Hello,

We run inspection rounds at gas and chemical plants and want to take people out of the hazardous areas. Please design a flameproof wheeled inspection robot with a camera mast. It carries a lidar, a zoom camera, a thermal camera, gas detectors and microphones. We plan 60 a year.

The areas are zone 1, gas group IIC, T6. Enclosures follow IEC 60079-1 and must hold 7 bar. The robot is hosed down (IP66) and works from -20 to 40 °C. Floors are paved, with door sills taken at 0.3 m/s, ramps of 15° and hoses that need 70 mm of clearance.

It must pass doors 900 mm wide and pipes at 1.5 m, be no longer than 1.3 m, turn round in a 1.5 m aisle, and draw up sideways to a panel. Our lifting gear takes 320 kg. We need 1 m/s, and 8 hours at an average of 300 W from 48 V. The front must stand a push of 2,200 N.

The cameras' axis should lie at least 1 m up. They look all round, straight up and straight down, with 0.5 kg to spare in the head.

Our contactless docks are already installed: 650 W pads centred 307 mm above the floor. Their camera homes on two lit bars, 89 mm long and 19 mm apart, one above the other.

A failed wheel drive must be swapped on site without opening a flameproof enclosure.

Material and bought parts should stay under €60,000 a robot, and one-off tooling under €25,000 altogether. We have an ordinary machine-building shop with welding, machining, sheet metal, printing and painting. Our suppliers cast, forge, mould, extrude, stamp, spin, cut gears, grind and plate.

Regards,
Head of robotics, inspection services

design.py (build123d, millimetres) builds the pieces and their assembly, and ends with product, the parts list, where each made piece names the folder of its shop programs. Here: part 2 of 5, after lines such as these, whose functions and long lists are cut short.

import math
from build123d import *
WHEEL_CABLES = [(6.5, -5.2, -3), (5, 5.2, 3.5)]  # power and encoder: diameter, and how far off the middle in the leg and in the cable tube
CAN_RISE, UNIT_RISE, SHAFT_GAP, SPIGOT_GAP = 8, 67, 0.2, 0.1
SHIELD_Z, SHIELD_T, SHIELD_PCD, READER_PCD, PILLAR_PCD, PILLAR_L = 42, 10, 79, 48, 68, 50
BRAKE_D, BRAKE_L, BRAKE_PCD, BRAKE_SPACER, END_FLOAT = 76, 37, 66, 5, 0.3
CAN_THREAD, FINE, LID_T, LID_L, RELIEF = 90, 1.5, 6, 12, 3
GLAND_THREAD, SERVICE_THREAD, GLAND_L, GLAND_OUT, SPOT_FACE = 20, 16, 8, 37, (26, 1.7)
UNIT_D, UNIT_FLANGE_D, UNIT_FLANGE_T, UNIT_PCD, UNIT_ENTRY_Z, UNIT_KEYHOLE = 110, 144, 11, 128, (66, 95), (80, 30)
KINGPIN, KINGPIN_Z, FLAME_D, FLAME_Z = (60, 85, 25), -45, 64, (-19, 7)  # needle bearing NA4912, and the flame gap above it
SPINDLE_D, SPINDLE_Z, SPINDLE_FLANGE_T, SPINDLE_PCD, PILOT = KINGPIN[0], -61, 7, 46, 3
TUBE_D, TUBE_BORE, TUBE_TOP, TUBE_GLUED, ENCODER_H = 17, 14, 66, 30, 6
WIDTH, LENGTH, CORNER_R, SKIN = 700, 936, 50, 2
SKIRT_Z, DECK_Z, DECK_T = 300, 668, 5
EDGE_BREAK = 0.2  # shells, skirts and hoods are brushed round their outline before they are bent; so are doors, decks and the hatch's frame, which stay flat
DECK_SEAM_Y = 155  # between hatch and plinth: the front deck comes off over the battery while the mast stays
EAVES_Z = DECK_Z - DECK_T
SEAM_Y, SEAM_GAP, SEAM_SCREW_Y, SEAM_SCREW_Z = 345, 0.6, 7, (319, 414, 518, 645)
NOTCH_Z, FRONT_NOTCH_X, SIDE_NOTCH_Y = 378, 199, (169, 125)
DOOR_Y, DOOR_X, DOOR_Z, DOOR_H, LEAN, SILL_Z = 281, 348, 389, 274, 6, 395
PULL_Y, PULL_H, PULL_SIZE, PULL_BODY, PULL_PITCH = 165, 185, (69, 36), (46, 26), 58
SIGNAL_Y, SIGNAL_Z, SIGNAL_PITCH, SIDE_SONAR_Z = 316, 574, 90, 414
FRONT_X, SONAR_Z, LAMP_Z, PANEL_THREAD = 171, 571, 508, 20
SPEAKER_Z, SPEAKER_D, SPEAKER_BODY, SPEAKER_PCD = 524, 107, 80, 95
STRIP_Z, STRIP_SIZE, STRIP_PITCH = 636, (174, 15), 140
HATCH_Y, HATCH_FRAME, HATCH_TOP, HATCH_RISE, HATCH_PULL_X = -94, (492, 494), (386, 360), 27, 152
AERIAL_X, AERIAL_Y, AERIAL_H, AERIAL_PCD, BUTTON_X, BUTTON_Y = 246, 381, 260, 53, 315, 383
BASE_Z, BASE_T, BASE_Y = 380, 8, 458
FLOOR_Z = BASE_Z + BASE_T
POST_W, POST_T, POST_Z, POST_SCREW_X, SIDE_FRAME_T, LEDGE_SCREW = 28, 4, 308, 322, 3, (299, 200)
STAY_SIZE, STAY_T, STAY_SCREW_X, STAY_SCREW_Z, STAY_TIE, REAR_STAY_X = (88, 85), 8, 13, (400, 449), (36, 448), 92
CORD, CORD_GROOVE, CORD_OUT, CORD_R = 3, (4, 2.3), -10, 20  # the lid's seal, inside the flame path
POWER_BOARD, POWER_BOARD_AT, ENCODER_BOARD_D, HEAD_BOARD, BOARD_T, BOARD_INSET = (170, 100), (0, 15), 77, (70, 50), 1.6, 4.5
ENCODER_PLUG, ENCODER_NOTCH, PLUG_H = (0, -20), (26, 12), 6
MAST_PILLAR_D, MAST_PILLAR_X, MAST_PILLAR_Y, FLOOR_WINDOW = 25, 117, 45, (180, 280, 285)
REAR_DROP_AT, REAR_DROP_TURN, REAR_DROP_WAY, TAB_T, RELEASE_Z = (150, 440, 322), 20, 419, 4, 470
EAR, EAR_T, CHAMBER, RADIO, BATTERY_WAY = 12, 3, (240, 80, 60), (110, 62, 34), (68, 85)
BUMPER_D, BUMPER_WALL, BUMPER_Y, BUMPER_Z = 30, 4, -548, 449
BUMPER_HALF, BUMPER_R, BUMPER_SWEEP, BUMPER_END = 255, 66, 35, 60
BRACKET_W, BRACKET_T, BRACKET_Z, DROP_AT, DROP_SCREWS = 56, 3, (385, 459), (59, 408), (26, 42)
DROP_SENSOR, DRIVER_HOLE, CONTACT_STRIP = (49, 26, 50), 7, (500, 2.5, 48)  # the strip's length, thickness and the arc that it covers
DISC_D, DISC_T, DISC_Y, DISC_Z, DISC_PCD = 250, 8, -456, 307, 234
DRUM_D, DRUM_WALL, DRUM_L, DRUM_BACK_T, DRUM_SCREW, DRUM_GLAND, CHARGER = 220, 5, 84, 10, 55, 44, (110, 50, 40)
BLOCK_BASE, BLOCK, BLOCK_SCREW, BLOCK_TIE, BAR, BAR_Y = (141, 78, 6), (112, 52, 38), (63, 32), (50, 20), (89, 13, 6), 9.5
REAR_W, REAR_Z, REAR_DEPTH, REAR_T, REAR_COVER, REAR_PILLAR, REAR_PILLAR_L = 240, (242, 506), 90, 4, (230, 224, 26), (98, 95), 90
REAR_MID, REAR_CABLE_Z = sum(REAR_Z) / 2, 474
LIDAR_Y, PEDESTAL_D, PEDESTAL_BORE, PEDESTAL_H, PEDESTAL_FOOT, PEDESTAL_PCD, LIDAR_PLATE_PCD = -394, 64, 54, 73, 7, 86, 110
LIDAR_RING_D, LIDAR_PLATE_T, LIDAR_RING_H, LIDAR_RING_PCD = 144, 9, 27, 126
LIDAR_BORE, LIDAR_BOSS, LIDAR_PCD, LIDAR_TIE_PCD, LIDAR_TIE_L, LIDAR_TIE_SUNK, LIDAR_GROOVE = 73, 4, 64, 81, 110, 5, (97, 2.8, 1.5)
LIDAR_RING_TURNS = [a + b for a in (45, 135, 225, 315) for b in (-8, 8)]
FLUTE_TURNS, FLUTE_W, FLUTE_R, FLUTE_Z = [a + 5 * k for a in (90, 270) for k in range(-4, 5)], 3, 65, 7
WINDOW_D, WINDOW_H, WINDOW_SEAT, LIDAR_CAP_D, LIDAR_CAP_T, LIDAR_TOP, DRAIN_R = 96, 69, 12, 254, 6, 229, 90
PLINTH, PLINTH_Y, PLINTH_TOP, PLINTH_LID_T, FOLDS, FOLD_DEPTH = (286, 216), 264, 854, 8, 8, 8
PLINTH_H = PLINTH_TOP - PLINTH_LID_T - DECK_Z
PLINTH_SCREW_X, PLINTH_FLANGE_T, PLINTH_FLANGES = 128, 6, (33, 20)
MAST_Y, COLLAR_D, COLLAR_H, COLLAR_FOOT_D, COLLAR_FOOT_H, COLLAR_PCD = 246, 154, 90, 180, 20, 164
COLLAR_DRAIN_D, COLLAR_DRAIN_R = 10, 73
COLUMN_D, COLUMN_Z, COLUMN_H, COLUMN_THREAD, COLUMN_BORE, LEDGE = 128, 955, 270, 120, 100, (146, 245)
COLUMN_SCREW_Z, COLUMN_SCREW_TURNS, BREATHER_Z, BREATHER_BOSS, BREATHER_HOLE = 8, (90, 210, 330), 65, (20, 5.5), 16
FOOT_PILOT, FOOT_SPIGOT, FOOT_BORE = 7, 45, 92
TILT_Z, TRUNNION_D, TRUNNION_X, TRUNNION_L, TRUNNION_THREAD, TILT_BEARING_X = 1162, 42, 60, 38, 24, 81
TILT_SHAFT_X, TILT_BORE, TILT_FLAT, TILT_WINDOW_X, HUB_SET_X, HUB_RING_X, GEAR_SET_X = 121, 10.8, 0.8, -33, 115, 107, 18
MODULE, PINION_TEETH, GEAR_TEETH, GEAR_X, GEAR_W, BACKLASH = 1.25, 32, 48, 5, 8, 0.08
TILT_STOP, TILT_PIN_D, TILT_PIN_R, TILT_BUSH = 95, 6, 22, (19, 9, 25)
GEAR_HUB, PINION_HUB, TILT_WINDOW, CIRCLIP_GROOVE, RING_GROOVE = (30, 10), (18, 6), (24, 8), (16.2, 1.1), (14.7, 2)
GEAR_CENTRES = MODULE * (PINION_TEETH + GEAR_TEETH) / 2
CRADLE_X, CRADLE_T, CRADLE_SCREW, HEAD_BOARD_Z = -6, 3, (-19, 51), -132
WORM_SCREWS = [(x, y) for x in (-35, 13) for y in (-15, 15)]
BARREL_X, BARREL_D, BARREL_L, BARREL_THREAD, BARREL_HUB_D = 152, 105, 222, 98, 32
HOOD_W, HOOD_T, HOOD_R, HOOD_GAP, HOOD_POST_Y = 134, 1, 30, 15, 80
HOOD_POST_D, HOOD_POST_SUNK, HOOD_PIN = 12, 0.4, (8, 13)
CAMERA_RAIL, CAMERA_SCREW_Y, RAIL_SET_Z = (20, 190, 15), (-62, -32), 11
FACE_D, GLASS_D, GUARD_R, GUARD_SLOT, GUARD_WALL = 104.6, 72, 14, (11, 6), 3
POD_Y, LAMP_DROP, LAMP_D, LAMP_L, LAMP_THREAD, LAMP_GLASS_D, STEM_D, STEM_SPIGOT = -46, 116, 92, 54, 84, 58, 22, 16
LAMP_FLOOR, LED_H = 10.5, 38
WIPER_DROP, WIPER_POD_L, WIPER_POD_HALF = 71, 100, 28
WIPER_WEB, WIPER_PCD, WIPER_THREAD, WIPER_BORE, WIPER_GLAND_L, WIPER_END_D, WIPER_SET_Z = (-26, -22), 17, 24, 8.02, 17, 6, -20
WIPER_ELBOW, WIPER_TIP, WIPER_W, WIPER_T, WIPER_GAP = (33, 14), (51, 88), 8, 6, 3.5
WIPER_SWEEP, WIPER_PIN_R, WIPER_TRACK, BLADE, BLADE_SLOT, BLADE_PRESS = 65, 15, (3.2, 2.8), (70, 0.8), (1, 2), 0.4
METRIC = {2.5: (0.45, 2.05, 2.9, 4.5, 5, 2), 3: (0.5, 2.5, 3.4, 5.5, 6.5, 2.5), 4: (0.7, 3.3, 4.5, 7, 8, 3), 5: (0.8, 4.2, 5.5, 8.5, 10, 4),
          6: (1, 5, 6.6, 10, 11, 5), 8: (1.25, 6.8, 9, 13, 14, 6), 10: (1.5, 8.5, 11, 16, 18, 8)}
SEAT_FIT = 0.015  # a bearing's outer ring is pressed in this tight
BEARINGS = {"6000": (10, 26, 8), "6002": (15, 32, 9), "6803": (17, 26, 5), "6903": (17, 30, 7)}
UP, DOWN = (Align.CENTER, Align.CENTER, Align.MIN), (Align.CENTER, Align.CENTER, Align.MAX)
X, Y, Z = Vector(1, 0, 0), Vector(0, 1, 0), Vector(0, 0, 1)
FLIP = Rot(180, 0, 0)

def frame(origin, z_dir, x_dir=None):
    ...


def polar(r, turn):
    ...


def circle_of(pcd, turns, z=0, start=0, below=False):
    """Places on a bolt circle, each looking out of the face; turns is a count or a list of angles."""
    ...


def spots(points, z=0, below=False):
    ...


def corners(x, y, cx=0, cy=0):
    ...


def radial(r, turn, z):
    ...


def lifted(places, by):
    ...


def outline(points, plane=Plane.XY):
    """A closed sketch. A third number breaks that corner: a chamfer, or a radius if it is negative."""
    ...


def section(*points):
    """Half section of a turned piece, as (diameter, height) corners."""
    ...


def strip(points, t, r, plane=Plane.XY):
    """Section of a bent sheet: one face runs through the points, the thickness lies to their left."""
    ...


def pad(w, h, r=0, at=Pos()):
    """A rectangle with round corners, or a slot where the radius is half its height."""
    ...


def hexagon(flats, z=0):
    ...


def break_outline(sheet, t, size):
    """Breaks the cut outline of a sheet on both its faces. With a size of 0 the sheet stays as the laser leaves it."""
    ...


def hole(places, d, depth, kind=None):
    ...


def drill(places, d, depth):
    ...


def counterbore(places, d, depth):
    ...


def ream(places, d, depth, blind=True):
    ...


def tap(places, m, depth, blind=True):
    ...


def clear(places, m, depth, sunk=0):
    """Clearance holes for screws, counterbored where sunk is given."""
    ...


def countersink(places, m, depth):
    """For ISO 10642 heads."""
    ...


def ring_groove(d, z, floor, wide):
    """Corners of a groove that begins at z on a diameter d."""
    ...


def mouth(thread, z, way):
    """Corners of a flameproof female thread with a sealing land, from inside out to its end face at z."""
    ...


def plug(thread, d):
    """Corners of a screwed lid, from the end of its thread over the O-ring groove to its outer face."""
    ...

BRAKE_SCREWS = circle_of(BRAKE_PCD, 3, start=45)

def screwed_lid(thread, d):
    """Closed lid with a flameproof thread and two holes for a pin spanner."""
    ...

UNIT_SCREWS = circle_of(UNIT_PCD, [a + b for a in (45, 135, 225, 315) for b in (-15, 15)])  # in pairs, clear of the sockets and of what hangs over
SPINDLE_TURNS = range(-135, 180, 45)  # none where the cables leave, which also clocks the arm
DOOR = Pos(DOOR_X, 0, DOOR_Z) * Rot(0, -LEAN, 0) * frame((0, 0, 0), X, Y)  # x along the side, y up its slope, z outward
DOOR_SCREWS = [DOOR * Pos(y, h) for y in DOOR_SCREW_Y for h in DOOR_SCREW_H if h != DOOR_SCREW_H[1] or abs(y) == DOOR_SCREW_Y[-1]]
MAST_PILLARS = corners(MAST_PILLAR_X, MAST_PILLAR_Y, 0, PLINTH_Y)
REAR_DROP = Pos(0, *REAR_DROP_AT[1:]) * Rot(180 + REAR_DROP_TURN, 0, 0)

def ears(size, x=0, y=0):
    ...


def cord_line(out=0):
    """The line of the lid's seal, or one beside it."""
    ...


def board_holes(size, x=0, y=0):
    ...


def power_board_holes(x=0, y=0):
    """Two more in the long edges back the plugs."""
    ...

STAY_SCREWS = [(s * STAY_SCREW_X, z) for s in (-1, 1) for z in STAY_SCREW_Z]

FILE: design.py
def make_sensor_tab():
    """Hangs a rear drop sensor under the base plate, behind the skirt."""
    y = REAR_DROP_AT[1]
    with BuildPart() as tab:
        extrude(outline([(y - 28, BASE_Z), (y - 28, BASE_Z - 44, -6), (y + 4, BASE_Z - 44, -6), (y + 4, BASE_Z)], Plane.YZ), TAB_T / 2, both=True)
        clear([REAR_DROP * frame((TAB_T / 2, 0, -back), X) for back in DROP_SCREWS], 4, TAB_T)
    return tab.part


def make_mast_pillar():
    with BuildPart() as pillar:
        Cylinder(MAST_PILLAR_D / 2, EAVES_Z - FLOOR_Z, align=UP)
        tap([Pos(0, 0, EAVES_Z - FLOOR_Z), FLIP], 6, 20)
    return pillar.part


# ---------------------------------------------------------------- shell

def on_front(points):
    return [frame((x, -LENGTH / 2, z), -Y, X) for x, z in points]


def on_side(points):
    return [frame((WIDTH / 2, y, z), X, Y) for y, z in points]


SHELL_SCREWS = [frame((s * WIDTH / 2, -SEAM_Y - SEAM_SCREW_Y, z), s * X) for s in (-1, 1) for z in SEAM_SCREW_Z]
SKIRT_SCREWS = on_side([(s * (SEAM_Y - SEAM_SCREW_Y), z) for s in (-1, 1) for z in SEAM_SCREW_Z])
FRONT_SONARS, FRONT_LAMPS = (on_front([(-FRONT_X, z), (FRONT_X, z)]) for z in (SONAR_Z, LAMP_Z))
SPEAKER_AT, STRIP_AT, RELEASE_AT = on_front([(0, SPEAKER_Z), (0, STRIP_Z), (FRONT_X, RELEASE_Z)])
SIGNALS, SIDE_SONARS = (on_side([(-SIGNAL_Y, z), (SIGNAL_Y, z)]) for z in (SIGNAL_Z, SIDE_SONAR_Z))
SPEAKER_SCREWS = circle_of(SPEAKER_PCD, 3, start=90, below=True)
STRIP_SCREWS = spots([(-STRIP_PITCH / 2, 0), (STRIP_PITCH / 2, 0)], below=True)
SIGNAL_SCREWS = spots([(0, -SIGNAL_PITCH / 2), (0, SIGNAL_PITCH / 2)], below=True)
PULL_SCREWS = spots([(-PULL_PITCH / 2, 0), (PULL_PITCH / 2, 0)], below=True)
FRONT_TIES = on_front([(s * (FRONT_X - STAY_TIE[0]), STAY_TIE[1]) for s in (-1, 1)])
BUMPER_SCREWS, REAR_SCREWS = (on_front([(s * x + dx, z) for s in (-1, 1) for dx, z in STAY_SCREWS]) for x in (FRONT_X, REAR_STAY_X))
DOOR_PULLS = [Pos(s * PULL_Y, PULL_H) for s in (-1, 1)]
HATCH_PULLS = [Pos(s * HATCH_PULL_X, 0) * Rot(0, 0, 90) for s in (-1, 1)]
HATCH_SCREWS = [(s * (HATCH_FRAME[0] / 2 - 12), k * (HATCH_FRAME[1] / 2 - 14)) for s in (-1, 1) for k in (-1, 0, 1)]
DECK_SCREWS = corners(POST_SCREW_X, SEAM_Y) + [(s * LEDGE_SCREW[0], k * LEDGE_SCREW[1]) for s in (-1, 1) for k in (-1, 0, 1)]
AERIAL_SCREWS, PEDESTAL_SCREWS = circle_of(AERIAL_PCD, 4), circle_of(PEDESTAL_PCD, 4, start=45)


def behind(places, screws):
    """Where screws stand that hold a fitting from behind the skin."""
    return [at * Pos(0, 0, -SKIN) * screw for at in places for screw in screws]


def end_shell():
    x, y, seam = WIDTH / 2, -LENGTH / 2, -SEAM_Y - SEAM_GAP / 2
    with BuildPart() as shell:
        extrude(strip([(-x, seam), (-x, y), (x, y), (x, seam)], SKIN, CORNER_R - SKIN, Plane.XY.offset(SKIRT_Z)), EAVES_Z - SKIRT_Z)
        clear(SHELL_SCREWS, 4, SKIN)
    return shell.part


def make_front_shell(edge=EDGE_BREAK):
    notch, disc = on_front([(0, SKIRT_Z), (0, DISC_Z)])
    with BuildPart() as shell:
        add(end_shell())
        extrude(pad(2 * FRONT_NOTCH_X, 2 * (NOTCH_Z - SKIRT_Z), 3, notch), -SKIN, mode=Mode.SUBTRACT)
        drill([disc], DISC_D + 6, SKIN)
        drill(FRONT_SONARS + FRONT_LAMPS, PANEL_THREAD + 0.4, SKIN)
        drill([SPEAKER_AT], SPEAKER_BODY + 1, SKIN)
        drill([STRIP_AT], 8.5, SKIN)
        drill(on_front([(s * FRONT_X, sum(STAY_SCREW_Z) / 2) for s in (-1, 1)]), 12, SKIN)
        clear(behind([SPEAKER_AT], SPEAKER_SCREWS) + behind([STRIP_AT], STRIP_SCREWS), 3, SKIN)
        clear(BUMPER_SCREWS, 6, SKIN)
        clear(FRONT_TIES, 4, SKIN)
        break_outline(shell, SKIN, edge)
    return shell.part


def make_rear_shell(edge=EDGE_BREAK):
    with BuildPart() as shell:
        add(end_shell())
        clear(REAR_SCREWS, 6, SKIN)
        drill(on_front([(0, REAR_CABLE_Z)]), 22, SKIN)
        drill([*FRONT_SONARS, RELEASE_AT], PANEL_THREAD + 0.4, SKIN)  # two sonars, and the socket that lifts the brakes
        break_outline(shell, SKIN, edge)
    return shell.part


def make_side_skirt(edge=EDGE_BREAK):
    """The sill and two upright posts of a side; each post turns in toward the leaning door."""
    x, seam, post, (wide, narrow) = WIDTH / 2, SEAM_Y - SEAM_GAP / 2, DOOR_Y + 2 * SKIN, SIDE_NOTCH_Y
    half = [(narrow, NOTCH_Z, -4), (wide, SKIRT_Z), (seam, SKIRT_Z), (seam, EAVES_Z), (post + 2, EAVES_Z), (post + 2, SILL_Z)]
    with BuildPart() as skirt:
        extrude(outline(half + [(-p[0], *p[1:]) for p in half[::-1]], Plane.YZ.offset(x)), -SKIN)
        for s in (-1, 1):
            turn = [(x - 34, s * DOOR_Y), (x, s * DOOR_Y), (x, s * (post + 2))]
            extrude(strip(turn[::s], SKIN, SKIN, Plane.XY.offset(SILL_Z + 4)), EAVES_Z - SILL_Z - 4)
        clear(SKIRT_SCREWS, 4, SKIN)
        clear(behind(SIGNALS, SIGNAL_SCREWS), 3, SKIN)
        drill(SIGNALS, 8.5, SKIN)
        drill(SIDE_SONARS, PANEL_THREAD + 0.4, SKIN)
        break_outline(skirt, SKIN, edge)
    return skirt.part


def pull_cut_outs(places):
    for at in places:
        extrude(pad(PULL_BODY[0] + 0.6, PULL_BODY[1] + 0.6, 3, at), -SKIN, mode=Mode.SUBTRACT)
    clear(behind(places, PULL_SCREWS), 3, SKIN)


def make_side_door(edge=EDGE_BREAK):
    with BuildPart() as door:
        extrude(pad(2 * DOOR_Y - 1, DOOR_H, 2, Pos(0, DOOR_H / 2 + 0.5)), -SKIN)
        break_outline(door, SKIN, edge)
        clear([DOOR.inverse() * at for at in DOOR_SCREWS], 4, SKIN)
        pull_cut_outs(DOOR_PULLS)
    return door.part


def deck_plate(way, edge):
    """The deck ahead of its seam (-1) or behind it (1)."""
    waist, seam = DOOR_X - (EAVES_Z - DOOR_Z) * math.tan(math.radians(LEAN)) + 1, DECK_SEAM_Y + way * SEAM_GAP / 2
    flank = [(waist, seam), (waist, way * DOOR_Y), (WIDTH / 2, way * DOOR_Y, -4), (WIDTH / 2, way * LENGTH / 2, -CORNER_R)]
    with BuildPart() as plate:
        extrude(outline((flank + [(-p[0], *p[1:]) for p in flank[::-1]])[::way]), -DECK_T)
        break_outline(plate, DECK_T, edge)
        countersink(spots([(x, y) for x, y in DECK_SCREWS if way * (y - seam) > 0]), 4, DECK_T)
    return plate.part


def make_front_deck(edge=EDGE_BREAK):
    with BuildPart() as deck:
        add(deck_plate(-1, edge))
        extrude(pad(HATCH_TOP[0] + 40, HATCH_TOP[1] + 40, 20, Pos(0, HATCH_Y)), -DECK_T, mode=Mode.SUBTRACT)
        tap([Pos(0, HATCH_Y) * at for at in spots(HATCH_SCREWS)] + [Pos(0, LIDAR_Y) * at for at in PEDESTAL_SCREWS], 4, DECK_T, blind=False)
        drill([Pos(0, LIDAR_Y)], 22, DECK_T)
    return deck.part


def make_rear_deck(edge=EDGE_BREAK):
    with BuildPart() as deck:
        add(deck_plate(1, edge))
        tap([Pos(s * AERIAL_X, AERIAL_Y) * at for s in (-1, 1) for at in AERIAL_SCREWS], 3, DECK_T, blind=False)
        clear(spots(MAST_PILLARS), 6, DECK_T)
        drill(spots([(s * BUTTON_X, BUTTON_Y) for s in (-1, 1)]), PANEL_THREAD + 0.4, DECK_T)
        drill(spots([(s * AERIAL_X, AERIAL_Y) for s in (-1, 1)]), 22, DECK_T)
        extrude(pad(150, 140, 40, Pos(0, MAST_Y + 12)), -DECK_T, mode=Mode.SUBTRACT)  # for the pan unit and its cables
    return deck.part


def make_hatch_frame(edge=EDGE_BREAK):
    with BuildPart() as rim:
        extrude(pad(*HATCH_FRAME, 2), SKIN)
        break_outline(rim, SKIN, edge)
        extrude(pad(HATCH_TOP[0] + 30, HATCH_TOP[1] + 30, 10), SKIN, mode=Mode.SUBTRACT)
        clear(spots(HATCH_SCREWS, SKIN), 4, SKIN)
    return rim.part


def make_hatch():
    """A low frustum: four sides fold down at 45 degrees. Their corners are welded shut, but drawn as the open seams"""
    lean = math.sqrt(0.5)
    slope = (HATCH_RISE - SKIN - 2 * SKIN + SKIN * lean) / lean
    with BuildPart() as hatch:
        extrude(pad(*HATCH_TOP), -SKIN)
        for turn in (0, 90, 180, 270):
            half, reach = (v / 2 for v in (HATCH_TOP if turn % 180 == 0 else HATCH_TOP[::-1]))
            axis = Rot(0, 0, turn) * Pos(0, reach, -2 * SKIN)
            edge = half - 0.5
            revolve(pad(2 * edge, SKIN, at=axis * Pos(0, 0, 1.5 * SKIN) * Rot(90, 0, 0)), Axis(axis.position, -Plane(axis).x_dir), 45)
            side = [(-edge, 0), (edge, 0), (edge + 1.5, 0.5), (half + 1 + slope * lean, slope), (-half - 1 - slope * lean, slope), (-edge - 1.5, 0.5)]
            extrude(outline(side, Plane(axis * Rot(-45, 0, 0) * Pos(0, 0, SKIN))), SKIN)
        pull_cut_outs(HATCH_PULLS)
    return hatch.part


# ---------------------------------------------------------------- bumper, charging receiver, rear unit

BUMPER_KNEE = Vector(BUMPER_HALF + BUMPER_R * math.sin(math.radians(BUMPER_SWEEP)), BUMPER_R * (1 - math.cos(math.radians(BUMPER_SWEEP))))
BUMPER_WAY = Vector(*polar(1, BUMPER_SWEEP))
BUMPER_TIP = BUMPER_KNEE + BUMPER_WAY * BUMPER_END
DROP = frame((0, -DROP_AT[0], DROP_AT[1]), (0, -1, -1), X)
DRIVER_HOLES = [s * FRONT_X + k * STAY_SCREW_X for s in (-1, 1) for k in (-1, 1)]
DISC_SCREWS = circle_of(DISC_PCD, 9, start=90)
BLOCK_SCREWS, BLOCK_TIES = spots(corners(*BLOCK_SCREW)), spots(corners(*BLOCK_TIE))
ANALYSER_SCREWS = circle_of(80, 2, below=True)
ANALYSER_AT, = lifted(on_front([(0, REAR_MID - 10)]), REAR_T)
REAR_PILLARS = lifted(on_front(corners(*REAR_PILLAR, 0, REAR_MID)), REAR_T)
REAR_FIXINGS = lifted([at * FLIP for at in REAR_PILLARS] + [ANALYSER_AT * at for at in ANALYSER_SCREWS], REAR_T)
RADIO_AT = Pos(0, -LENGTH / 2 - 42, REAR_Z[1])


def drop_fixings(side):
    return [frame((side * DROP_SENSOR[0] / 2, 0, -back), side * X) for back in DROP_SCREWS]


def make_bumper():
    """Also the towing bar."""
    other = lambda p: Vector(-p.X, p.Y)
    with BuildPart() as bumper:
        with BuildLine() as path:
            Line(other(BUMPER_TIP), other(BUMPER_KNEE))
            RadiusArc(other(BUMPER_KNEE), (-BUMPER_HALF, 0), -BUMPER_R)
            Line((-BUMPER_HALF, 0), (BUMPER_HALF, 0))
            RadiusArc((BUMPER_HALF, 0), BUMPER_KNEE, -BUMPER_R)
            Line(BUMPER_KNEE, BUMPER_TIP)
        with BuildSketch(Plane(BUMPER_TIP, z_dir=BUMPER_WAY)):
            Circle(BUMPER_D / 2)
            Circle(BUMPER_D / 2 - BUMPER_WALL, mode=Mode.SUBTRACT)
        sweep(path=path.wire())
        drill([frame((x, -BUMPER_D / 2, 0), -Y) for x in DRIVER_HOLES], DRIVER_HOLE, BUMPER_D)  # the way to the upper screws, under the contact strip
    return bumper.part


def make_bumper_foot():
    """Back of a bumper bracket. The bracket is welded from three flats, since so deep a channel would strike the brake's punch"""
    low, high = BRACKET_Z
    with BuildPart() as foot:
        extrude(pad(BRACKET_W - 2 * BRACKET_T, high - low, at=frame((0, 0, (low + high) / 2), -Y, X)), BRACKET_T)
        clear([frame((x, -BRACKET_T, z), -Y) for x, z in STAY_SCREWS], 6, BRACKET_T)
        drill([frame((0, -BRACKET_T, sum(STAY_SCREW_Z) / 2), -Y)], 12, BRACKET_T)
    return foot.part


def make_bumper_cheek():
    """Two of them hold the bumper. A drop sensor lies between them with 1 mm to spare, screwed to the outer one."""
    reach, (low, high) = -BUMPER_Y - LENGTH / 2, BRACKET_Z
    with BuildPart() as cheek:
        extrude(outline([(0, low), (0, high), (-12, high), (-18, high - 3), (-reach, high - 3), (-reach, 428), (-58, 424), (-24, low)], Plane.YZ), BRACKET_T / 2, both=True)
        drill([frame((BRACKET_T / 2, -reach, BUMPER_Z), X)], BUMPER_D + 0.2, BRACKET_T)
        clear([DROP * frame((BRACKET_T / 2, 0, -back), X) for back in DROP_SCREWS], 4, BRACKET_T)
    return cheek.part


def make_receiver_drum():
    """Only a weather cover: coil and charger are potted."""
    with BuildPart() as drum:
        Cylinder(DRUM_D / 2, DRUM_L, align=DOWN)
        hole([Pos()], DRUM_D - 2 * DRUM_WALL, DRUM_L)
    return drum.part


def make_receiver_flange():
    with BuildPart() as flange:
        Cylinder(DISC_D / 2, DISC_T, align=DOWN)
        drill([Pos()], DRUM_D - 2 * DRUM_WALL - 6, DISC_T)
        tap(DISC_SCREWS, 4, DISC_T, blind=False)
    return flange.part


def make_receiver_back():
    with BuildPart() as back:
        Cylinder(DRUM_D / 2 + 4, DRUM_BACK_T, align=DOWN)
        tap(spots(corners(DRUM_SCREW, DRUM_SCREW)), 6, DRUM_BACK_T, blind=False)
        tap(spots(ears(CHARGER, 0, -15)), 4, DRUM_BACK_T, blind=False)
        tap([Pos(0, DRUM_GLAND)], GLAND_THREAD, DRUM_BACK_T, blind=False)
    return back.part


def make_receiver_face():
    """Plastic, so that the charging field passes. It and the docking block are of a static-dissipative grade (10^6 to 10^9 ohm, IEC 60079-0),
    earthed by the screws; the plain grades stand for it"""
    with BuildPart() as face:
        Cylinder(DISC_D / 2, DISC_T, align=DOWN)
        countersink(DISC_SCREWS, 4, DISC_T)
        clear(BLOCK_SCREWS, 4, DISC_T)
        tap(BLOCK_TIES, 3, DISC_T, blind=False)
        drill(circle_of(DISC_PCD + 4, (0, 180, 270)), 3.2, 3)
        drill(spots([(0, -BAR_Y), (0, BAR_Y)]), 6.5, DISC_T)
    return face.part


def make_docking_block():
    """Holds the two light bars that the dock's camera homes on."""
    with BuildPart() as block:
        extrude(pad(*BLOCK_BASE[:2], 8), BLOCK_BASE[2])
        extrude(pad(*BLOCK[:2], 6), BLOCK[2])
        for y in (-BAR_Y, BAR_Y):
            extrude(pad(BAR[0] + 0.2, BAR[1] + 0.2, 4, Pos(0, y, BLOCK[2])), -BAR[2] + 1, mode=Mode.SUBTRACT)
            drill([Pos(0, y, BLOCK[2])], 6.5, BLOCK[2])
        clear(lifted(BLOCK_SCREWS, BLOCK_BASE[2]), 4, BLOCK_BASE[2])
        clear([at * FLIP for at in BLOCK_TIES], 3, BLOCK[2] - 15)
        counterbore(lifted(BLOCK_TIES, BLOCK[2]), METRIC[3][4], 15)
    return block.part


def make_rear_bracket():
    """Two shelves and a back, drawn against the front like the rear shell, and turned round with it."""
    y, (low, high) = -LENGTH / 2, REAR_Z
    with BuildPart() as bracket:
        extrude(strip([(y - REAR_DEPTH, low), (y, low), (y, high), (y - REAR_DEPTH, high)], REAR_T, REAR_T, Plane.YZ), REAR_W / 2, both=True)
        clear(lifted(REAR_SCREWS, REAR_T), 6, REAR_T)
        countersink(REAR_FIXINGS, 4, REAR_T)
        drill(lifted(on_front([(0, REAR_CABLE_Z)]), REAR_T), 22, REAR_T)
        tap([RADIO_AT * at for at in spots(ears(RADIO))], 4, REAR_T, blind=False)
        drill([RADIO_AT], 22, REAR_T)
    return bracket.part


def make_rear_cover():
    w, h, deep = REAR_COVER
    with BuildPart() as cover:
        extrude(strip([(w / 2, SKIN - deep), (w / 2, SKIN), (-w / 2, SKIN), (-w / 2, SKIN - deep)], SKIN, SKIN, Plane.XZ), h / 2, both=True)
        clear(spots(corners(*REAR_PILLAR), SKIN), 4, SKIN)
    return cover.part


# ---------------------------------------------------------------- lidar

LIDAR_PLATE_SCREWS = circle_of(LIDAR_PLATE_PCD, 4)
LIDAR_RING_SCREWS = circle_of(LIDAR_RING_PCD, LIDAR_RING_TURNS)
LIDAR_SCREWS, LIDAR_TIES = circle_of(LIDAR_PCD, 3), circle_of(LIDAR_TIE_PCD, 4, start=45, below=True)


def make_lidar_pedestal():
    with BuildPart() as pedestal:
        revolve(section((PEDESTAL_BORE, 0), (104, 0, 0.5), (104, PEDESTAL_FOOT, 1), (PEDESTAL_D, PEDESTAL_FOOT), (PEDESTAL_D, PEDESTAL_H - 12), (120, PEDESTAL_H - 12, 1),
                        (120, PEDESTAL_H, 1), (64, PEDESTAL_H), (64, PEDESTAL_H - 6), (PEDESTAL_BORE, PEDESTAL_H - 6)), Axis.Z)
        clear([at * FLIP for at in PEDESTAL_SCREWS], 4, PEDESTAL_FOOT)
        drill(lifted(PEDESTAL_SCREWS, PEDESTAL_H), 9, 12)  # the driver's way to the screws below
        tap(lifted(LIDAR_PLATE_SCREWS, PEDESTAL_H), 4, 12, blind=False)
    return pedestal.part


def make_lidar_plate():
    """Its boss centres the ring and takes the lidar's screws in blind holes; the O-ring lies inside all screw holes that go through."""
    boss, top, (line_d, wide, deep) = LIDAR_BORE - SPIGOT_GAP, LIDAR_PLATE_T + LIDAR_BOSS, LIDAR_GROOVE
    with BuildPart() as plate:
        revolve(section((0, 0), (LIDAR_RING_D - 12, 0), (LIDAR_RING_D, 5), (LIDAR_RING_D, LIDAR_PLATE_T, 0.5), (boss, LIDAR_PLATE_T), (boss, top, 0.5), (0, top)), Axis.Z)
        revolve(pad(wide, deep, at=Plane.XZ.location * Pos(line_d / 2, LIDAR_PLATE_T - deep / 2)), Axis.Z, mode=Mode.SUBTRACT)
        tap([FLIP], GLAND_THREAD, top, blind=False)
        countersink(lifted(LIDAR_PLATE_SCREWS, LIDAR_PLATE_T), 4, LIDAR_PLATE_T)
        tap(lifted(LIDAR_RING_SCREWS, LIDAR_PLATE_T), 3, LIDAR_PLATE_T, blind=False)
        tap(lifted(LIDAR_SCREWS, top), 3, 6)
    return plate.part


def make_lidar_ring():
    """Conical foot of the window, fluted at front and back. Four long screws inside the glass tie the neck to it (1.3 kN each at 7 bar),
    so that the cement only seals"""
    seat = LIDAR_RING_H - WINDOW_SEAT
    with BuildPart() as ring:
        revolve(section((LIDAR_BORE, 0, 0.5), (LIDAR_RING_D, 0, 0.5), (LIDAR_RING_D, 6), (114, LIDAR_RING_H), (WINDOW_D + 0.2, LIDAR_RING_H, 0.5),
                        (WINDOW_D + 0.2, seat), (LIDAR_BORE, seat)), Axis.Z)
        drill(LIDAR_TIES, 3.2, seat)
        counterbore(LIDAR_TIES, 6, LIDAR_TIE_SUNK)
        clear(lifted(LIDAR_RING_SCREWS, LIDAR_RING_H), 3, LIDAR_RING_H, sunk=LIDAR_RING_H - 10)
        flutes = [pad(20, FLUTE_W, FLUTE_W / 2, Rot(0, 0, a) * Pos(FLUTE_R + 10 - FLUTE_W / 2, 0, FLUTE_Z)).face() for a in FLUTE_TURNS]
        extrude(flutes, LIDAR_RING_H, mode=Mode.SUBTRACT)
    return ring.part


LIDAR_NECK_Z = PEDESTAL_H + LIDAR_PLATE_T + LIDAR_RING_H + WINDOW_H
LIDAR_NECK_H = 26
LIDAR_CAP_SCREWS, DRAIN = circle_of(60, 3), Pos(0, DRAIN_R) * FLIP


def make_lidar_neck():
    with BuildPart() as neck:
        revolve(section((0, WINDOW_SEAT), (WINDOW_D + 0.2, WINDOW_SEAT), (WINDOW_D + 0.2, 0, 0.5), (108, 0, 1),
                        (108, LIDAR_NECK_H, 0.5), (0, LIDAR_NECK_H)), Axis.Z)
        tap(lifted(LIDAR_TIES, -WINDOW_SEAT), 3, 8)
        tap(lifted(LIDAR_CAP_SCREWS, LIDAR_NECK_H), 4, 7.5)
    return neck.part


def make_lidar_cap():
    """Wide dished sun and rain shade; it drains by a nipple at the back."""
    h = LIDAR_TOP - LIDAR_NECK_Z - LIDAR_NECK_H
    with BuildPart() as cap:
        revolve(section((0, 0), (LIDAR_CAP_D, 0, 2), (LIDAR_CAP_D, h, 1.5), (LIDAR_CAP_D - 18, h), (LIDAR_CAP_D - 50, LIDAR_CAP_T), (0, LIDAR_CAP_T)), Axis.Z)
        countersink(lifted(LIDAR_CAP_SCREWS, LIDAR_CAP_T), 4, LIDAR_CAP_T)
        tap([DRAIN], 6, LIDAR_CAP_T, blind=False)
    return cap.part


# ---------------------------------------------------------------- plinth and mast

def plinth_profile():
    """Corners of the ribbed extrusion: how far in from the crests, and how high."""
    pitch, t, (foot, top) = PLINTH_H / FOLDS, PLINTH_FLANGE_T, PLINTH_FLANGES
    ribs = [(FOLD_DEPTH * (k % 2), k * pitch / 2) for k in range(2 * FOLDS + 1)]
    return ribs + [(top, PLINTH_H), (top, PLINTH_H - t), *[(x + 4, z) for x, z in [(FOLD_DEPTH, PLINTH_H - t), *ribs[-2:0:-1], (FOLD_DEPTH, t)]], (foot, t), (foot, 0)]


def plinth_wall(length):
    with BuildPart() as wall:
        extrude(outline(plinth_profile(), Plane.YZ), length / 2, both=True)
        extrude(outline([(-length / 2, 0), (length / 2, 0), (length / 2 - 50, 50), (50 - length / 2, 50)]), PLINTH_H, mode=Mode.INTERSECT)
    return wall.part


def make_plinth_front():
    return plinth_wall(PLINTH[0])


def make_plinth_side():
    with BuildPart() as wall:
        add(plinth_wall(PLINTH[1]))
        clear(spots([(s * MAST_PILLAR_Y, PLINTH[0] / 2 - MAST_PILLAR_X) for s in (-1, 1)], PLINTH_FLANGE_T), 6, PLINTH_FLANGE_T)
        tap(spots([(k * 75, PLINTH[0] / 2 - PLINTH_SCREW_X) for k in (-1, 0, 1)], PLINTH_H), 5, PLINTH_FLANGE_T, blind=False)
    return wall.part


PAN_UNIT = frame((0, MAST_Y, PLINTH_TOP), -Z, -X)
PLINTH_SCREWS = spots([(s * PLINTH_SCREW_X, PLINTH_Y + k * 75) for s in (-1, 1) for k in (-1, 0, 1)], PLINTH_TOP)
COLLAR_SCREWS = circle_of(COLLAR_PCD, 4, start=45, below=True)
COLUMN_SCREWS = [radial(COLUMN_D / 2, a, COLUMN_SCREW_Z) for a in COLUMN_SCREW_TURNS]
COLUMN_SPIGOT = COLUMN_THREAD - FINE
FOOT_SEAT = PLINTH_TOP - SPINDLE_Z - COLUMN_Z
FOOT_SCREWS = circle_of(SPINDLE_PCD, [180 - turn for turn in SPINDLE_TURNS], FOOT_SEAT + 6)


def make_plinth_top():
    with BuildPart() as top:
        extrude(pad(*PLINTH, 1, Pos(0, PLINTH_Y, PLINTH_TOP)), -PLINTH_LID_T)
        drill([Pos(0, MAST_Y, PLINTH_TOP)], UNIT_D + 0.6, PLINTH_LID_T)
        clear(lifted([PAN_UNIT * at for at in UNIT_SCREWS] + [Pos(0, MAST_Y, PLINTH_TOP) * at for at in COLLAR_SCREWS], PLINTH_LID_T), 6, PLINTH_LID_T)
        countersink(PLINTH_SCREWS, 5, PLINTH_LID_T)
        # water that gets into the collar leaves beside the pan unit's flange, and drops through the windows in deck and floor
        drill([Pos(0, MAST_Y + COLLAR_DRAIN_R, PLINTH_TOP)], COLLAR_DRAIN_D, PLINTH_LID_T)
    return top.part


def make_collar():
    """A seam line runs round the middle of its foot."""
    bore, seam = COLLAR_D - 5, COLLAR_FOOT_H / 2
    with BuildPart() as collar:
        revolve(section((bore, 0), (COLLAR_FOOT_D, 0, 0.5), *ring_groove(COLLAR_FOOT_D, seam - 0.75, COLLAR_FOOT_D - 2, 1.5), (COLLAR_FOOT_D, COLLAR_FOOT_H, 2),
                        (COLLAR_D, COLLAR_FOOT_H), (COLLAR_D, COLLAR_H, 1), (bore, COLLAR_H)), Axis.Z)
        tap(COLLAR_SCREWS, 6, 12)
    return collar.part


def make_column_foot():
    """Turns on the pan unit's spindle; z = 0 is the column's lower end. Its spigot runs 25 past the O-ring."""
    spigot, socket_d, rim = COLUMN_SPIGOT - 0.08, SPINDLE_D + 0.05, FOOT_SEAT - FOOT_PILOT
    with BuildPart() as foot:
        revolve(section((20, FOOT_SEAT), (socket_d, FOOT_SEAT), (socket_d, rim, 0.5), (68, rim, 1), (68, -9.5), (COLLAR_D, -9.5, 1), (COLLAR_D, 0, 1), (spigot, 0),
                        *ring_groove(spigot, 16, COLUMN_SPIGOT - 3.2, 3), (spigot, FOOT_SPIGOT, 1), (110, FOOT_SPIGOT), (110, 13), (FOOT_BORE, 13),
                        (FOOT_BORE, -3), (58, -3), (58, FOOT_SEAT + 6), (20, FOOT_SEAT + 6)), Axis.Z)
        clear(FOOT_SCREWS, 6, 6)
        tap(lifted(COLUMN_SCREWS, -4), 4, 7.5)  # blind, since they lie outside the O-ring
    return foot.part


TILT_H = TILT_Z - COLUMN_Z
TRUNNIONS = [frame((s * TRUNNION_X, 0, TILT_H), s * X, Z) for s in (-1, 1)]
CRADLE_SCREWS = spots([(CRADLE_SCREW[0], s * CRADLE_SCREW[1]) for s in (-1, 1)], LEDGE[1])
BREATHER = radial(COLUMN_D / 2, 90, BREATHER_Z)


def make_column():
    low, high = LEDGE
    with BuildPart() as column:
        revolve(section((COLUMN_SPIGOT, 0, 1), (COLUMN_D, 0, 0.4), (COLUMN_D, COLUMN_H, 0.4), *mouth(COLUMN_THREAD, COLUMN_H, 1)[::-1], (COLUMN_SPIGOT, high),
                        (COLUMN_BORE, high), (COLUMN_BORE, low), (COLUMN_SPIGOT, low)), Axis.Z)
        counterbore(lifted(TRUNNIONS, 5), TRUNNION_D + 1, 5)
        tap(TRUNNIONS, TRUNNION_THREAD, 14, blind=False)
        tap(CRADLE_SCREWS, 3, 9)
        countersink(COLUMN_SCREWS, 4, 7)
        drill([BREATHER], BREATHER_HOLE, 7)
    return column.part


def make_breather_boss():
    """Welded into the column's wall, it gives the breather its full thread."""
    (d, high), spigot, wall = BREATHER_BOSS, BREATHER_HOLE - 0.1, (COLUMN_D - COLUMN_SPIGOT) / 2
    with BuildPart() as boss:
        revolve(section((0, -wall), (spigot, -wall, 0.5), (spigot, 0), (d, 0), (d, high, 0.5), (0, high)), Axis.Z)
        tap([Pos(0, 0, high)], 8, high + wall, blind=False)
    return boss.part


def make_column_lid():
    return screwed_lid(COLUMN_THREAD, COLUMN_D)


def make_trunnion():
    """Screws into the column: a long flame gap, a ball bearing and a lip seal."""
    seat, bore = TILT_BEARING_X - TRUNNION_X, BEARINGS["6903"][1] - SEAT_FIT
    with BuildPart() as trunnion:
        revolve(section((TUBE_D + SHAFT_GAP, -11), (TRUNNION_THREAD, -11, 1), (TRUNNION_THREAD, -2.5), (TRUNNION_THREAD - 2.2, -2.5), (TRUNNION_THREAD - 2.2, 0), (TRUNNION_D, 0, 0.4),
                        (TRUNNION_D, TRUNNION_L, 0.8), (bore, TRUNNION_L, 0.6), (bore, seat), (25, seat), (25, seat - 1), (TUBE_D + SHAFT_GAP, seat - 1)), Axis.Z)
        drill(circle_of(36, 2, TRUNNION_L), 2.6, 3)
    return trunnion.part


CIRCLIP_X = TILT_BEARING_X + BEARINGS["6903"][2] + END_FLOAT / 2

TILT_FLATS = [(-HUB_SET_X, 90), (HUB_SET_X, 90), (GEAR_SET_X, 0)]  # along the shaft, and round it
TILT_GROOVES = sorted((s * middle - wide / 2, floor, wide) for s in (-1, 1)
                      for middle, (floor, wide) in ((CIRCLIP_X + CIRCLIP_GROOVE[1] / 2, CIRCLIP_GROOVE), (HUB_RING_X, RING_GROOVE)))


def make_tilt_shaft():
    """Hollow, with a window for the camera cables; grooves for DIN 471 rings and for the O-rings in the barrels' hubs"""
    grooves = [corner for groove in TILT_GROOVES for corner in ring_groove(TUBE_D, *groove)]
    with BuildPart() as shaft:
        revolve(section((TILT_BORE, -TILT_SHAFT_X), (TUBE_D, -TILT_SHAFT_X, 0.5), *grooves, (TUBE_D, TILT_SHAFT_X, 0.5), (TILT_BORE, TILT_SHAFT_X)), Axis.Z)
        for z, turn in TILT_FLATS:
            extrude(pad(6, 20, at=radial(TUBE_D / 2 - TILT_FLAT, turn, z)), 2, mode=Mode.SUBTRACT)
        extrude(pad(*TILT_WINDOW, TILT_WINDOW[1] / 2, radial(0, 270, TILT_WINDOW_X)), TUBE_D, mode=Mode.SUBTRACT)
    return shaft.part


def teeth(count):
    """Involute spur teeth of 20 degrees, the first one on +x."""
    pitch = MODULE * count / 2
    base, root, tip = pitch * math.cos(math.radians(20)), pitch - 1.25 * MODULE, pitch + MODULE
    involute = lambda r: math.tan(a := math.acos(min(base / r, 1))) - a
    half = lambda r: math.degrees((math.pi * MODULE / 2 - BACKLASH) / (2 * pitch) + involute(pitch) - involute(r))
    with BuildSketch() as wheel:
        with BuildLine():
            for k in range(count):
                turn = 360 * k / count
                rise, fall = ([polar(r, turn + s * half(r)) for r in (root, pitch, tip)] for s in (-1, 1))
                ThreePointArc(*rise)
                Line(rise[2], fall[2])
                ThreePointArc(*fall[::-1])
                Line(fall[0], polar(root, turn + 360 / count - half(root)))
        make_face()
    return wheel.sketch


def make_tilt_gear():
    """Its pin meets one of the cradle's two just beyond each end of the range"""
    with BuildPart() as gear:
        extrude(teeth(GEAR_TEETH), GEAR_W)
        Cylinder(GEAR_HUB[0] / 2, GEAR_W + GEAR_HUB[1], align=UP)
        hole([FLIP], TUBE_D + 0.02, GEAR_W + GEAR_HUB[1])
        ream([Pos(TILT_PIN_R, 0) * FLIP], TILT_PIN_D - 0.02, GEAR_W, blind=False)
        tap([radial(GEAR_HUB[0] / 2, 0, GEAR_SET_X - GEAR_X)], 4, 9, blind=False)
    return gear.part


def make_tilt_pinion():
    with BuildPart() as pinion:
        extrude(teeth(PINION_TEETH), GEAR_W)
        Cylinder(PINION_HUB[0] / 2, PINION_HUB[1], align=DOWN)
        hole([Pos(0, 0, GEAR_W)], WORM_SHAFT + 0.02, GEAR_W + PINION_HUB[1])
        tap([radial(PINION_HUB[0] / 2, 0, -3)], 3, 7, blind=False)
    return pinion.part


CRADLE = frame((CRADLE_X, 0, 0), X, Z)  # from the tilt axis: x up, z through the plate
TILT_ENCODER_SCREWS = circle_of(READER_PCD, 3, start=60, below=True)
TILT_PINS = [polar(TILT_PIN_R, s * (TILT_STOP + 2 * math.degrees(math.asin(TILT_PIN_D / 2 / TILT_PIN_R)))) for s in (-1, 1)]


def make_tilt_cradle():
    """Hangs from the column's ledge with the tilt motor, its encoder and the head board. Two holes, reamed in one jig after bending, hold the gears'
    centres: one for a bush on the tilt shaft, one for the motor's boss"""
    ledge, face, (x, y) = LEDGE[1] - TILT_H, CRADLE_X + CRADLE_T, CRADLE_SCREW
    ear = [(x + 6, y + 5.5, -2), (x - 3, y + 3.5, -3), (x - 9, y - 4)]
    with BuildPart() as cradle:
        extrude(strip([(face, HEAD_BOARD_Z - 40), (face, ledge + CRADLE_T), (x - 9, ledge + CRADLE_T)], CRADLE_T, CRADLE_T, Plane.XZ), 30, both=True)
        extrude(outline(ear + [(p[0], -p[1], *p[2:]) for p in ear[::-1]], Plane.XY.offset(ledge)), CRADLE_T)
        clear([Pos(0, 0, CRADLE_T - TILT_H) * at for at in CRADLE_SCREWS], 3, CRADLE_T)
        on_plate = lambda points: [CRADLE * at for at in spots(points, CRADLE_T)]
        ream(on_plate([(0, 0)]), TILT_BUSH[0] - SEAT_FIT, CRADLE_T, blind=False)
        ream(on_plate([(-GEAR_CENTRES, 0)]), WORM_BOSS + 0.02, CRADLE_T, blind=False)
        ream(on_plate(TILT_PINS), TILT_PIN_D - 0.02, CRADLE_T, blind=False)
        clear(on_plate([(x - GEAR_CENTRES, y) for x, y in WORM_SCREWS]), 4, CRADLE_T)
        tap([CRADLE * at for at in TILT_ENCODER_SCREWS] + on_plate(board_holes(HEAD_BOARD, HEAD_BOARD_Z)), 3, CRADLE_T, blind=False)
    return cradle.part


# ---------------------------------------------------------------- cameras; a barrel's z points ahead, its y up

HOOD_POSTS = [frame((0, BARREL_D / 2, s * HOOD_POST_Y), Y) for s in (-1, 1)]


def barrel(side, outlet):
    half = BARREL_L / 2
    with BuildPart() as tube:
        revolve(section((BARREL_D, -half, 0.4), (BARREL_D, half, 0.4), *mouth(BARREL_THREAD, half, 1)[::-1], *mouth(BARREL_THREAD, -half, -1)), Axis.Z)
        drill([radial(BARREL_D / 2, 90 + 90 * side, 0)], BARREL_HUB_D, 10)
        drill([radial(BARREL_D / 2, 270, outlet[0])], outlet[1], 8)
        drill(HOOD_POSTS, HOOD_PIN[0], 8)
        counterbore(HOOD_POSTS, HOOD_POST_D + 0.5, HOOD_POST_SUNK)
    return tube.part


def make_camera_barrel():
    return barrel(-1, (WIPER_OUTLET, 8.5))


def make_thermal_barrel():
    return barrel(1, (-POD_Y, STEM_SPIGOT))


def make_barrel_hub():
    """Welded into a barrel's side and set on a flat of the tilt shaft"""
    with BuildPart() as hub:
        revolve(section((TUBE_D + 0.02, 0, 0.5), (BARREL_HUB_D - 0.1, 0, 0.5), (BARREL_HUB_D - 0.1, 23, 0.5), (TUBE_D + 0.02, 23)), Axis.Z)
        tap([radial(BARREL_HUB_D / 2, 0, HUB_SET_X - TRUNNION_X - TRUNNION_L - 1)], 5, 10, blind=False)
    return hub.part


def bezel(thread, d, glass):
    """Screwed ring; its stepped pane is cemented in from inside, flush with the front."""
    with BuildPart() as ring:
        revolve(section((glass + 8.2, -LID_L, 0.5), *plug(thread, d), (glass + 0.2, LID_T), (glass + 0.2, 2), (glass + 8.2, 2)), Axis.Z)
        drill(circle_of(d - 10, 2, LID_T), 2.6, 2)
    return ring.part


def make_camera_bezel():
    return bezel(BARREL_THREAD, FACE_D, GLASS_D)


def make_lamp_bezel():
    return bezel(LAMP_THREAD, LAMP_D, LAMP_GLASS_D)


def make_thermal_guard():
    """Seven small openings shield the brittle germanium window."""
    with BuildPart() as guard:
        revolve(section((0, GUARD_WALL), (44.2, GUARD_WALL), (44.2, -1), (BARREL_THREAD - 12, -1), (BARREL_THREAD - 12, -LID_L), *plug(BARREL_THREAD, FACE_D), (0, LID_T)), Axis.Z)
        drill([Pos(0, 0, LID_T)], 12, 4)
        extrude([pad(*GUARD_SLOT, GUARD_SLOT[1] / 2, Rot(0, 0, 60 * k) * Pos(0, GUARD_R, LID_T)).face() for k in range(6)], -4, mode=Mode.SUBTRACT)
        drill(circle_of(FACE_D - 10, 2, LID_T), 2.6, 2)
    return guard.part


def make_barrel_lid():
    return screwed_lid(BARREL_THREAD, FACE_D)


def make_sun_hood(edge=EDGE_BREAK):
    half, back, nose = HOOD_W / 2, -BARREL_L / 2 - LID_T, BARREL_L / 2 + 27
    flank = [(back, 1), (nose, 1), (nose, -4), (nose - 20, -55), (back, -29)]
    with BuildPart() as hood:
        extrude(strip([(half, -56), (half, 0), (-half, 0), (-half, -56)], HOOD_T, HOOD_R, Plane.XY.offset(back)), nose - back)
        extrude(outline(flank, Plane.ZY), HOOD_W, both=True, mode=Mode.INTERSECT)
        clear([frame((0, 0, s * HOOD_POST_Y), Y) for s in (-1, 1)], 4, HOOD_T)
        break_outline(hood, HOOD_T, edge)
    return hood.part


def make_hood_post():
    """Welded into the barrel all round. Its pin holds the camera rail, and the hood's screw ends blind in it."""
    top, pin = HOOD_GAP + HOOD_POST_SUNK, HOOD_PIN[0] - 0.1
    with BuildPart() as post:
        revolve(section((0, -HOOD_PIN[1]), (pin, -HOOD_PIN[1], 0.8), (pin, 0), (HOOD_POST_D, 0), (HOOD_POST_D, top, 0.4), (0, top)), Axis.Z)
        tap([Pos(0, 0, top)], 4, 6.5)
    return post.part


RAIL_SETS = [frame((0, s * CAMERA_RAIL[1] / 2, RAIL_SET_Z), s * Y) for s in (-1, 1)]
RAIL_SET_L = CAMERA_RAIL[1] / 2 - HOOD_POST_Y - (HOOD_PIN[0] - 0.1) / 2  # from the rail's end to the pin


def make_camera_rail():
    """Carries a camera, and is clamped to the pins of the hood's posts by a set screw from each end"""
    with BuildPart() as rail:
        Box(*CAMERA_RAIL, align=UP)
        drill(spots([(0, -HOOD_POST_Y), (0, HOOD_POST_Y)], CAMERA_RAIL[2]), HOOD_PIN[0] + 0.3, CAMERA_RAIL[2])
        tap(RAIL_SETS, 4, RAIL_SET_L + 0.5, blind=False)
        clear(spots([(0, y) for y in CAMERA_SCREW_Y], CAMERA_RAIL[2]), 3, CAMERA_RAIL[2], sunk=4)
    return rail.part


LAMP_SCREWS = circle_of(56, 2, LAMP_FLOOR - LAMP_L)
STEM_L = LAMP_DROP - (BARREL_D + LAMP_D) / 2


def make_lamp_housing():
    with BuildPart() as housing:
        revolve(section((0, -LAMP_L), (LAMP_D, -LAMP_L, 2), (LAMP_D, 0, 0.4), *mouth(LAMP_THREAD, 0, 1)[::-1], (LAMP_THREAD - FINE, LAMP_FLOOR - LAMP_L),
                        (0, LAMP_FLOOR - LAMP_L)), Axis.Z)
        drill([radial(LAMP_D / 2, 90, -LAMP_L / 2 - 3)], STEM_SPIGOT, 8)
        tap(LAMP_SCREWS, 3, 5)
    return housing.part


def make_lamp_stem():
    spigot = STEM_SPIGOT - 0.1
    with BuildPart() as stem:
        revolve(section((9, -4), (spigot, -4, 0.5), (spigot, 0), (STEM_D, 0), (STEM_D, STEM_L), (spigot, STEM_L), (spigot, STEM_L + 4, 0.5), (9, STEM_L + 4)), Axis.Z)
    return stem.part


WIPER_POD_Z = BARREL_L / 2 + LID_T  # the pod's front, along the barrel
WIPER_OUTLET = WIPER_POD_Z - WIPER_POD_L + 17
WIPER_SCREWS = circle_of(WIPER_PCD, 2, WIPER_WEB[1])
WIPER_PARK = math.degrees(math.atan2(WIPER_ELBOW[1], WIPER_ELBOW[0]))
WIPER_PIN = Pos(*polar(WIPER_PIN_R, WIPER_PARK), WIPER_T)


def make_wiper_pod():
    """Saddle under the camera barrel, round the wiper's gear motor; z = 0 is its front, on the motor's axis. It is a flameproof room of its own:
    the motor's screws lie in a web behind the gland, and its leads come through a potted bushing."""
    with BuildPart() as pod:
        extrude(outline([(-WIPER_POD_HALF, 30), (-WIPER_POD_HALF + 4, -17, -20), (WIPER_POD_HALF - 4, -17, -20), (WIPER_POD_HALF, 30)]), -WIPER_POD_L)
        hole([Pos(0, WIPER_DROP)], BARREL_D, WIPER_POD_L)
        rear = [Pos(0, 0, -WIPER_POD_L) * FLIP]
        counterbore(rear, WIPER_THREAD - FINE, WIPER_POD_L + WIPER_WEB[0])
        tap(rear, WIPER_THREAD, 11, blind=False)
        counterbore([Pos()], WIPER_THREAD - FINE, -WIPER_WEB[1])
        tap([Pos()], WIPER_THREAD, 16, blind=False)
        counterbore([Pos()], GEARMOTOR_BOSS + 0.1, 1 - WIPER_WEB[0])
        clear(WIPER_SCREWS, 2.5, WIPER_WEB[1] - WIPER_WEB[0])
        with BuildSketch():  # the arm's pin runs in this track, and the motor reverses at its ends
            with BuildLine(mode=Mode.PRIVATE) as track:
                CenterArc((0, 0), WIPER_PIN_R, WIPER_PARK, WIPER_SWEEP)
            SlotArc(track.edge(), WIPER_TRACK[0])
        extrude(amount=-WIPER_TRACK[1], mode=Mode.SUBTRACT)
        drill([frame((0, WIPER_DROP - BARREL_D / 2 + 1, WIPER_OUTLET - WIPER_POD_Z), Y)], 8.5, 10)
    return pod.part


def make_wiper_gland():
    """Screws into the pod's front: a reamed flame gap 16 long round the wiper's shaft, then a sealing ring"""
    back, neck = -WIPER_GLAND_L, WIPER_THREAD - 2.2
    with BuildPart() as gland:
        revolve(section((WIPER_BORE, back), (20, back, 0.5), (20, -13.5), (WIPER_THREAD, -13.5, 1), (WIPER_THREAD, -2.5), (neck, -2.5), (neck, 0), (26, 0), (26, 2, 0.3),
                        (12, 2, 0.3), (12, -1), (WIPER_BORE, -1)), Axis.Z)
        drill(circle_of(18, 2, 2), 2.6, 2)
    return gland.part


WIPER_FLAT = WIPER_END_D / 2 - 0.5


def make_wiper_shaft():
    """Set on the motor's shaft; its collar keeps it in the gland against a blast"""
    back, collar, d, tip = WIPER_WEB[0] + 2.5, -WIPER_GLAND_L - 0.3, WIPER_BORE - SPIGOT_GAP, WIPER_GAP + WIPER_T
    with BuildPart() as shaft:
        revolve(section((0, back), (11.6, back, 0.4), (11.6, collar), (d, collar), (d, WIPER_GAP, 0.5), (WIPER_END_D - 0.02, WIPER_GAP), (WIPER_END_D - 0.02, tip, 0.3), (0, tip)), Axis.Z)
        ream([Pos(0, 0, back) * FLIP], GEARMOTOR_SHAFT + 0.02, 10)
        tap([radial(5.8, 270, WIPER_SET_Z)], 3, 4.5, blind=False)
        extrude(pad(WIPER_T, 10, at=radial(WIPER_FLAT, 270, tip - WIPER_T / 2 + 0.5)), 2, mode=Mode.SUBTRACT)
    return shaft.part


WIPER_BLADE = Location(((Vector(*WIPER_ELBOW) + Vector(*WIPER_TIP)) / 2), (0, 0, math.degrees(math.atan2(WIPER_TIP[1] - WIPER_ELBOW[1], WIPER_TIP[0] - WIPER_ELBOW[0]))))


def make_wiper_arm():
    with BuildPart() as arm:
        with BuildSketch() as sketch:
            Circle(8)
            for a, b in (((0, 0), WIPER_ELBOW), (WIPER_ELBOW, WIPER_TIP)):
                SlotCenterPoint(((a[0] + b[0]) / 2, (a[1] + b[1]) / 2), b, WIPER_W)
            fillet(sketch.vertices().filter_by(lambda v: 7.9 < math.hypot(v.X, v.Y) < 8.1 and v.X > 0 and abs(v.Y) > 0.1) + sketch.vertices().sort_by_distance((WIPER_ELBOW[0] - 3, WIPER_ELBOW[1] + 3, 0))[:1], 4)
        extrude(amount=WIPER_T)
        extrude(pad(BLADE[0] + 2 * BLADE_SLOT[0], BLADE_SLOT[0], BLADE_SLOT[0] / 2, WIPER_BLADE), BLADE_SLOT[1], mode=Mode.SUBTRACT)
        ream([Pos(0, 0, WIPER_T)], WIPER_END_D + 0.02, WIPER_T, blind=False)
        ream([WIPER_PIN], 2.48, WIPER_T, blind=False)
        tap([radial(8, 270, WIPER_T / 2)], 3, 6, blind=False)
    return arm.part


def make_wiper_blade():
    """A thin lip, longer than the gap, so that it lies over on the glass."""
    top, lip = BLADE_SLOT[1], -WIPER_GAP - BLADE_PRESS
    with BuildPart() as blade:
        extrude(pad(BLADE[0], top - lip, at=Pos(0, 0, (top + lip) / 2) * Rot(90, 0, 0)), BLADE[1] / 2, both=True)
    return blade.part


# ---------------------------------------------------------------- circuit boards

def bare_board(size, holes):
    with BuildPart() as board:
        extrude(pad(*size, 2), BOARD_T)
        drill(spots(holes, BOARD_T), 3.2, BOARD_T)
    return board.part


def make_power_board():
    return bare_board(POWER_BOARD, power_board_holes())


def make_head_board():
    return bare_board(HEAD_BOARD, board_holes(HEAD_BOARD))


def make_encoder_board():
    with BuildPart() as board:
        Cylinder(ENCODER_BOARD_D / 2, BOARD_T, align=UP)
        extrude(pad(ENCODER_NOTCH[0], ENCODER_NOTCH[1], 2, Pos(1.5 * ENCODER_NOTCH[0], 0)), BOARD_T, mode=Mode.SUBTRACT)  # for its lead
        drill([Pos(0, 0, BOARD_T) * FLIP * at * FLIP for at in BRAKE_SCREWS], 4.3, BOARD_T)
    return board.part


# ---------------------------------------------------------------- standard parts

def make_screw(kind, m, length):
    _, _, _, head, _, key = METRIC[m]
    shank = [(0, -length), (m, -length, 0.12 * m)]
    shape, top = {"Screw": ([(m, 0), (head, 0), (head, m, 0.09 * m), (0, m)], m),
                  "Button screw": ([(m, 0), (1.9 * m, 0), (1.9 * m, 0.08 * m), (1.55 * m, 0.33 * m), (0.8 * m, 0.55 * m), (0, 0.55 * m)], 0.55 * m),
                  "Countersunk screw": ([(m, -0.62 * m), (2.24 * m, 0), (0, 0)], 0), "Set screw": ([(m, 0), (0, 0)], 0)}[kind]
    with BuildPart() as screw:
        revolve(section(*shank, *shape), Axis.Z)
        extrude(hexagon(key if kind == "Screw" else m / 2 if kind == "Set screw" else 0.62 * m, top), -0.45 * m, mode=Mode.SUBTRACT)
    return screw.part


def make_sleeve(bore, d, length):
    with BuildPart() as sleeve:
        revolve(section((bore, 0), (d, 0), (d, length), (bore, length)), Axis.Z)
    return sleeve.part


def make_dowel(d, length):
    with BuildPart() as dowel:
        revolve(section((0, 0), (d, 0, d / 10), (d, length, d / 10), (0, length)), Axis.Z)
    return dowel.part


def make_bearing_ring(name, outer):
    bore, d, width = BEARINGS[name]
    race = bore + 0.32 * (d - bore)
    return make_sleeve(race + 0.5, d, width) if outer else make_sleeve(bore, race, width)


def make_kingpin_ring(outer):
    """The rollers are drawn with the outer ring."""
    bore, d, width = KINGPIN
    return make_sleeve(68.06, d, width) if outer else make_sleeve(bore, 68, width)


def make_tube_bushing():
    with BuildPart() as bushing:
        Cylinder((TUBE_BORE - 0.1) / 2, 25, align=UP)
        for d, _, y in WHEEL_CABLES:
            drill([Pos(0, y, 25)], d + 0.2, 25)
    return bushing.part


def make_tilt_bush():
    d, length, flange = TILT_BUSH
    with BuildPart() as bush:
        revolve(section((TUBE_D + 0.05, 1 - length), (d, 1 - length, 0.4), (d, 0), (flange, 0), (flange, 1), (TUBE_D + 0.05, 1, 0.4)), Axis.Z)
    return bush.part


def make_o_ring(bore, cord):
    with BuildPart() as ring:
        Torus((bore + cord) / 2, cord / 2)
    return ring.part


def make_lid_seal():
    """An O-ring, as it lies in the groove of the box's lid."""
    path = cord_line().wire()
    with BuildPart() as seal:
        with BuildSketch(Plane(path @ 0, z_dir=path % 0)):
            Circle(CORD / 2)
        sweep(path=path)
    return seal.part


def make_shaft_seal(shaft, d, w):
    with BuildPart() as seal:
        revolve(section((shaft + 3, 0), (d, 0, 0.4), (d, w, 0.4), (d - 3.5, w), (d - 3.5, 2), (shaft + 4.5, 2), (shaft + 4.5, w - 0.5), (shaft + 3, w - 0.5), (shaft, 0.72 * w)), Axis.Z)
    return seal.part


def make_circlip():
    with BuildPart() as clip:
        revolve(section((16.2, 0), (20.6, 0), (20.6, 1), (16.2, 1)), Axis.Z, 335)
    return clip.part


def make_key(w, length):
    with BuildPart() as key:
        extrude(pad(length, w, w / 2), w)
    return key.part
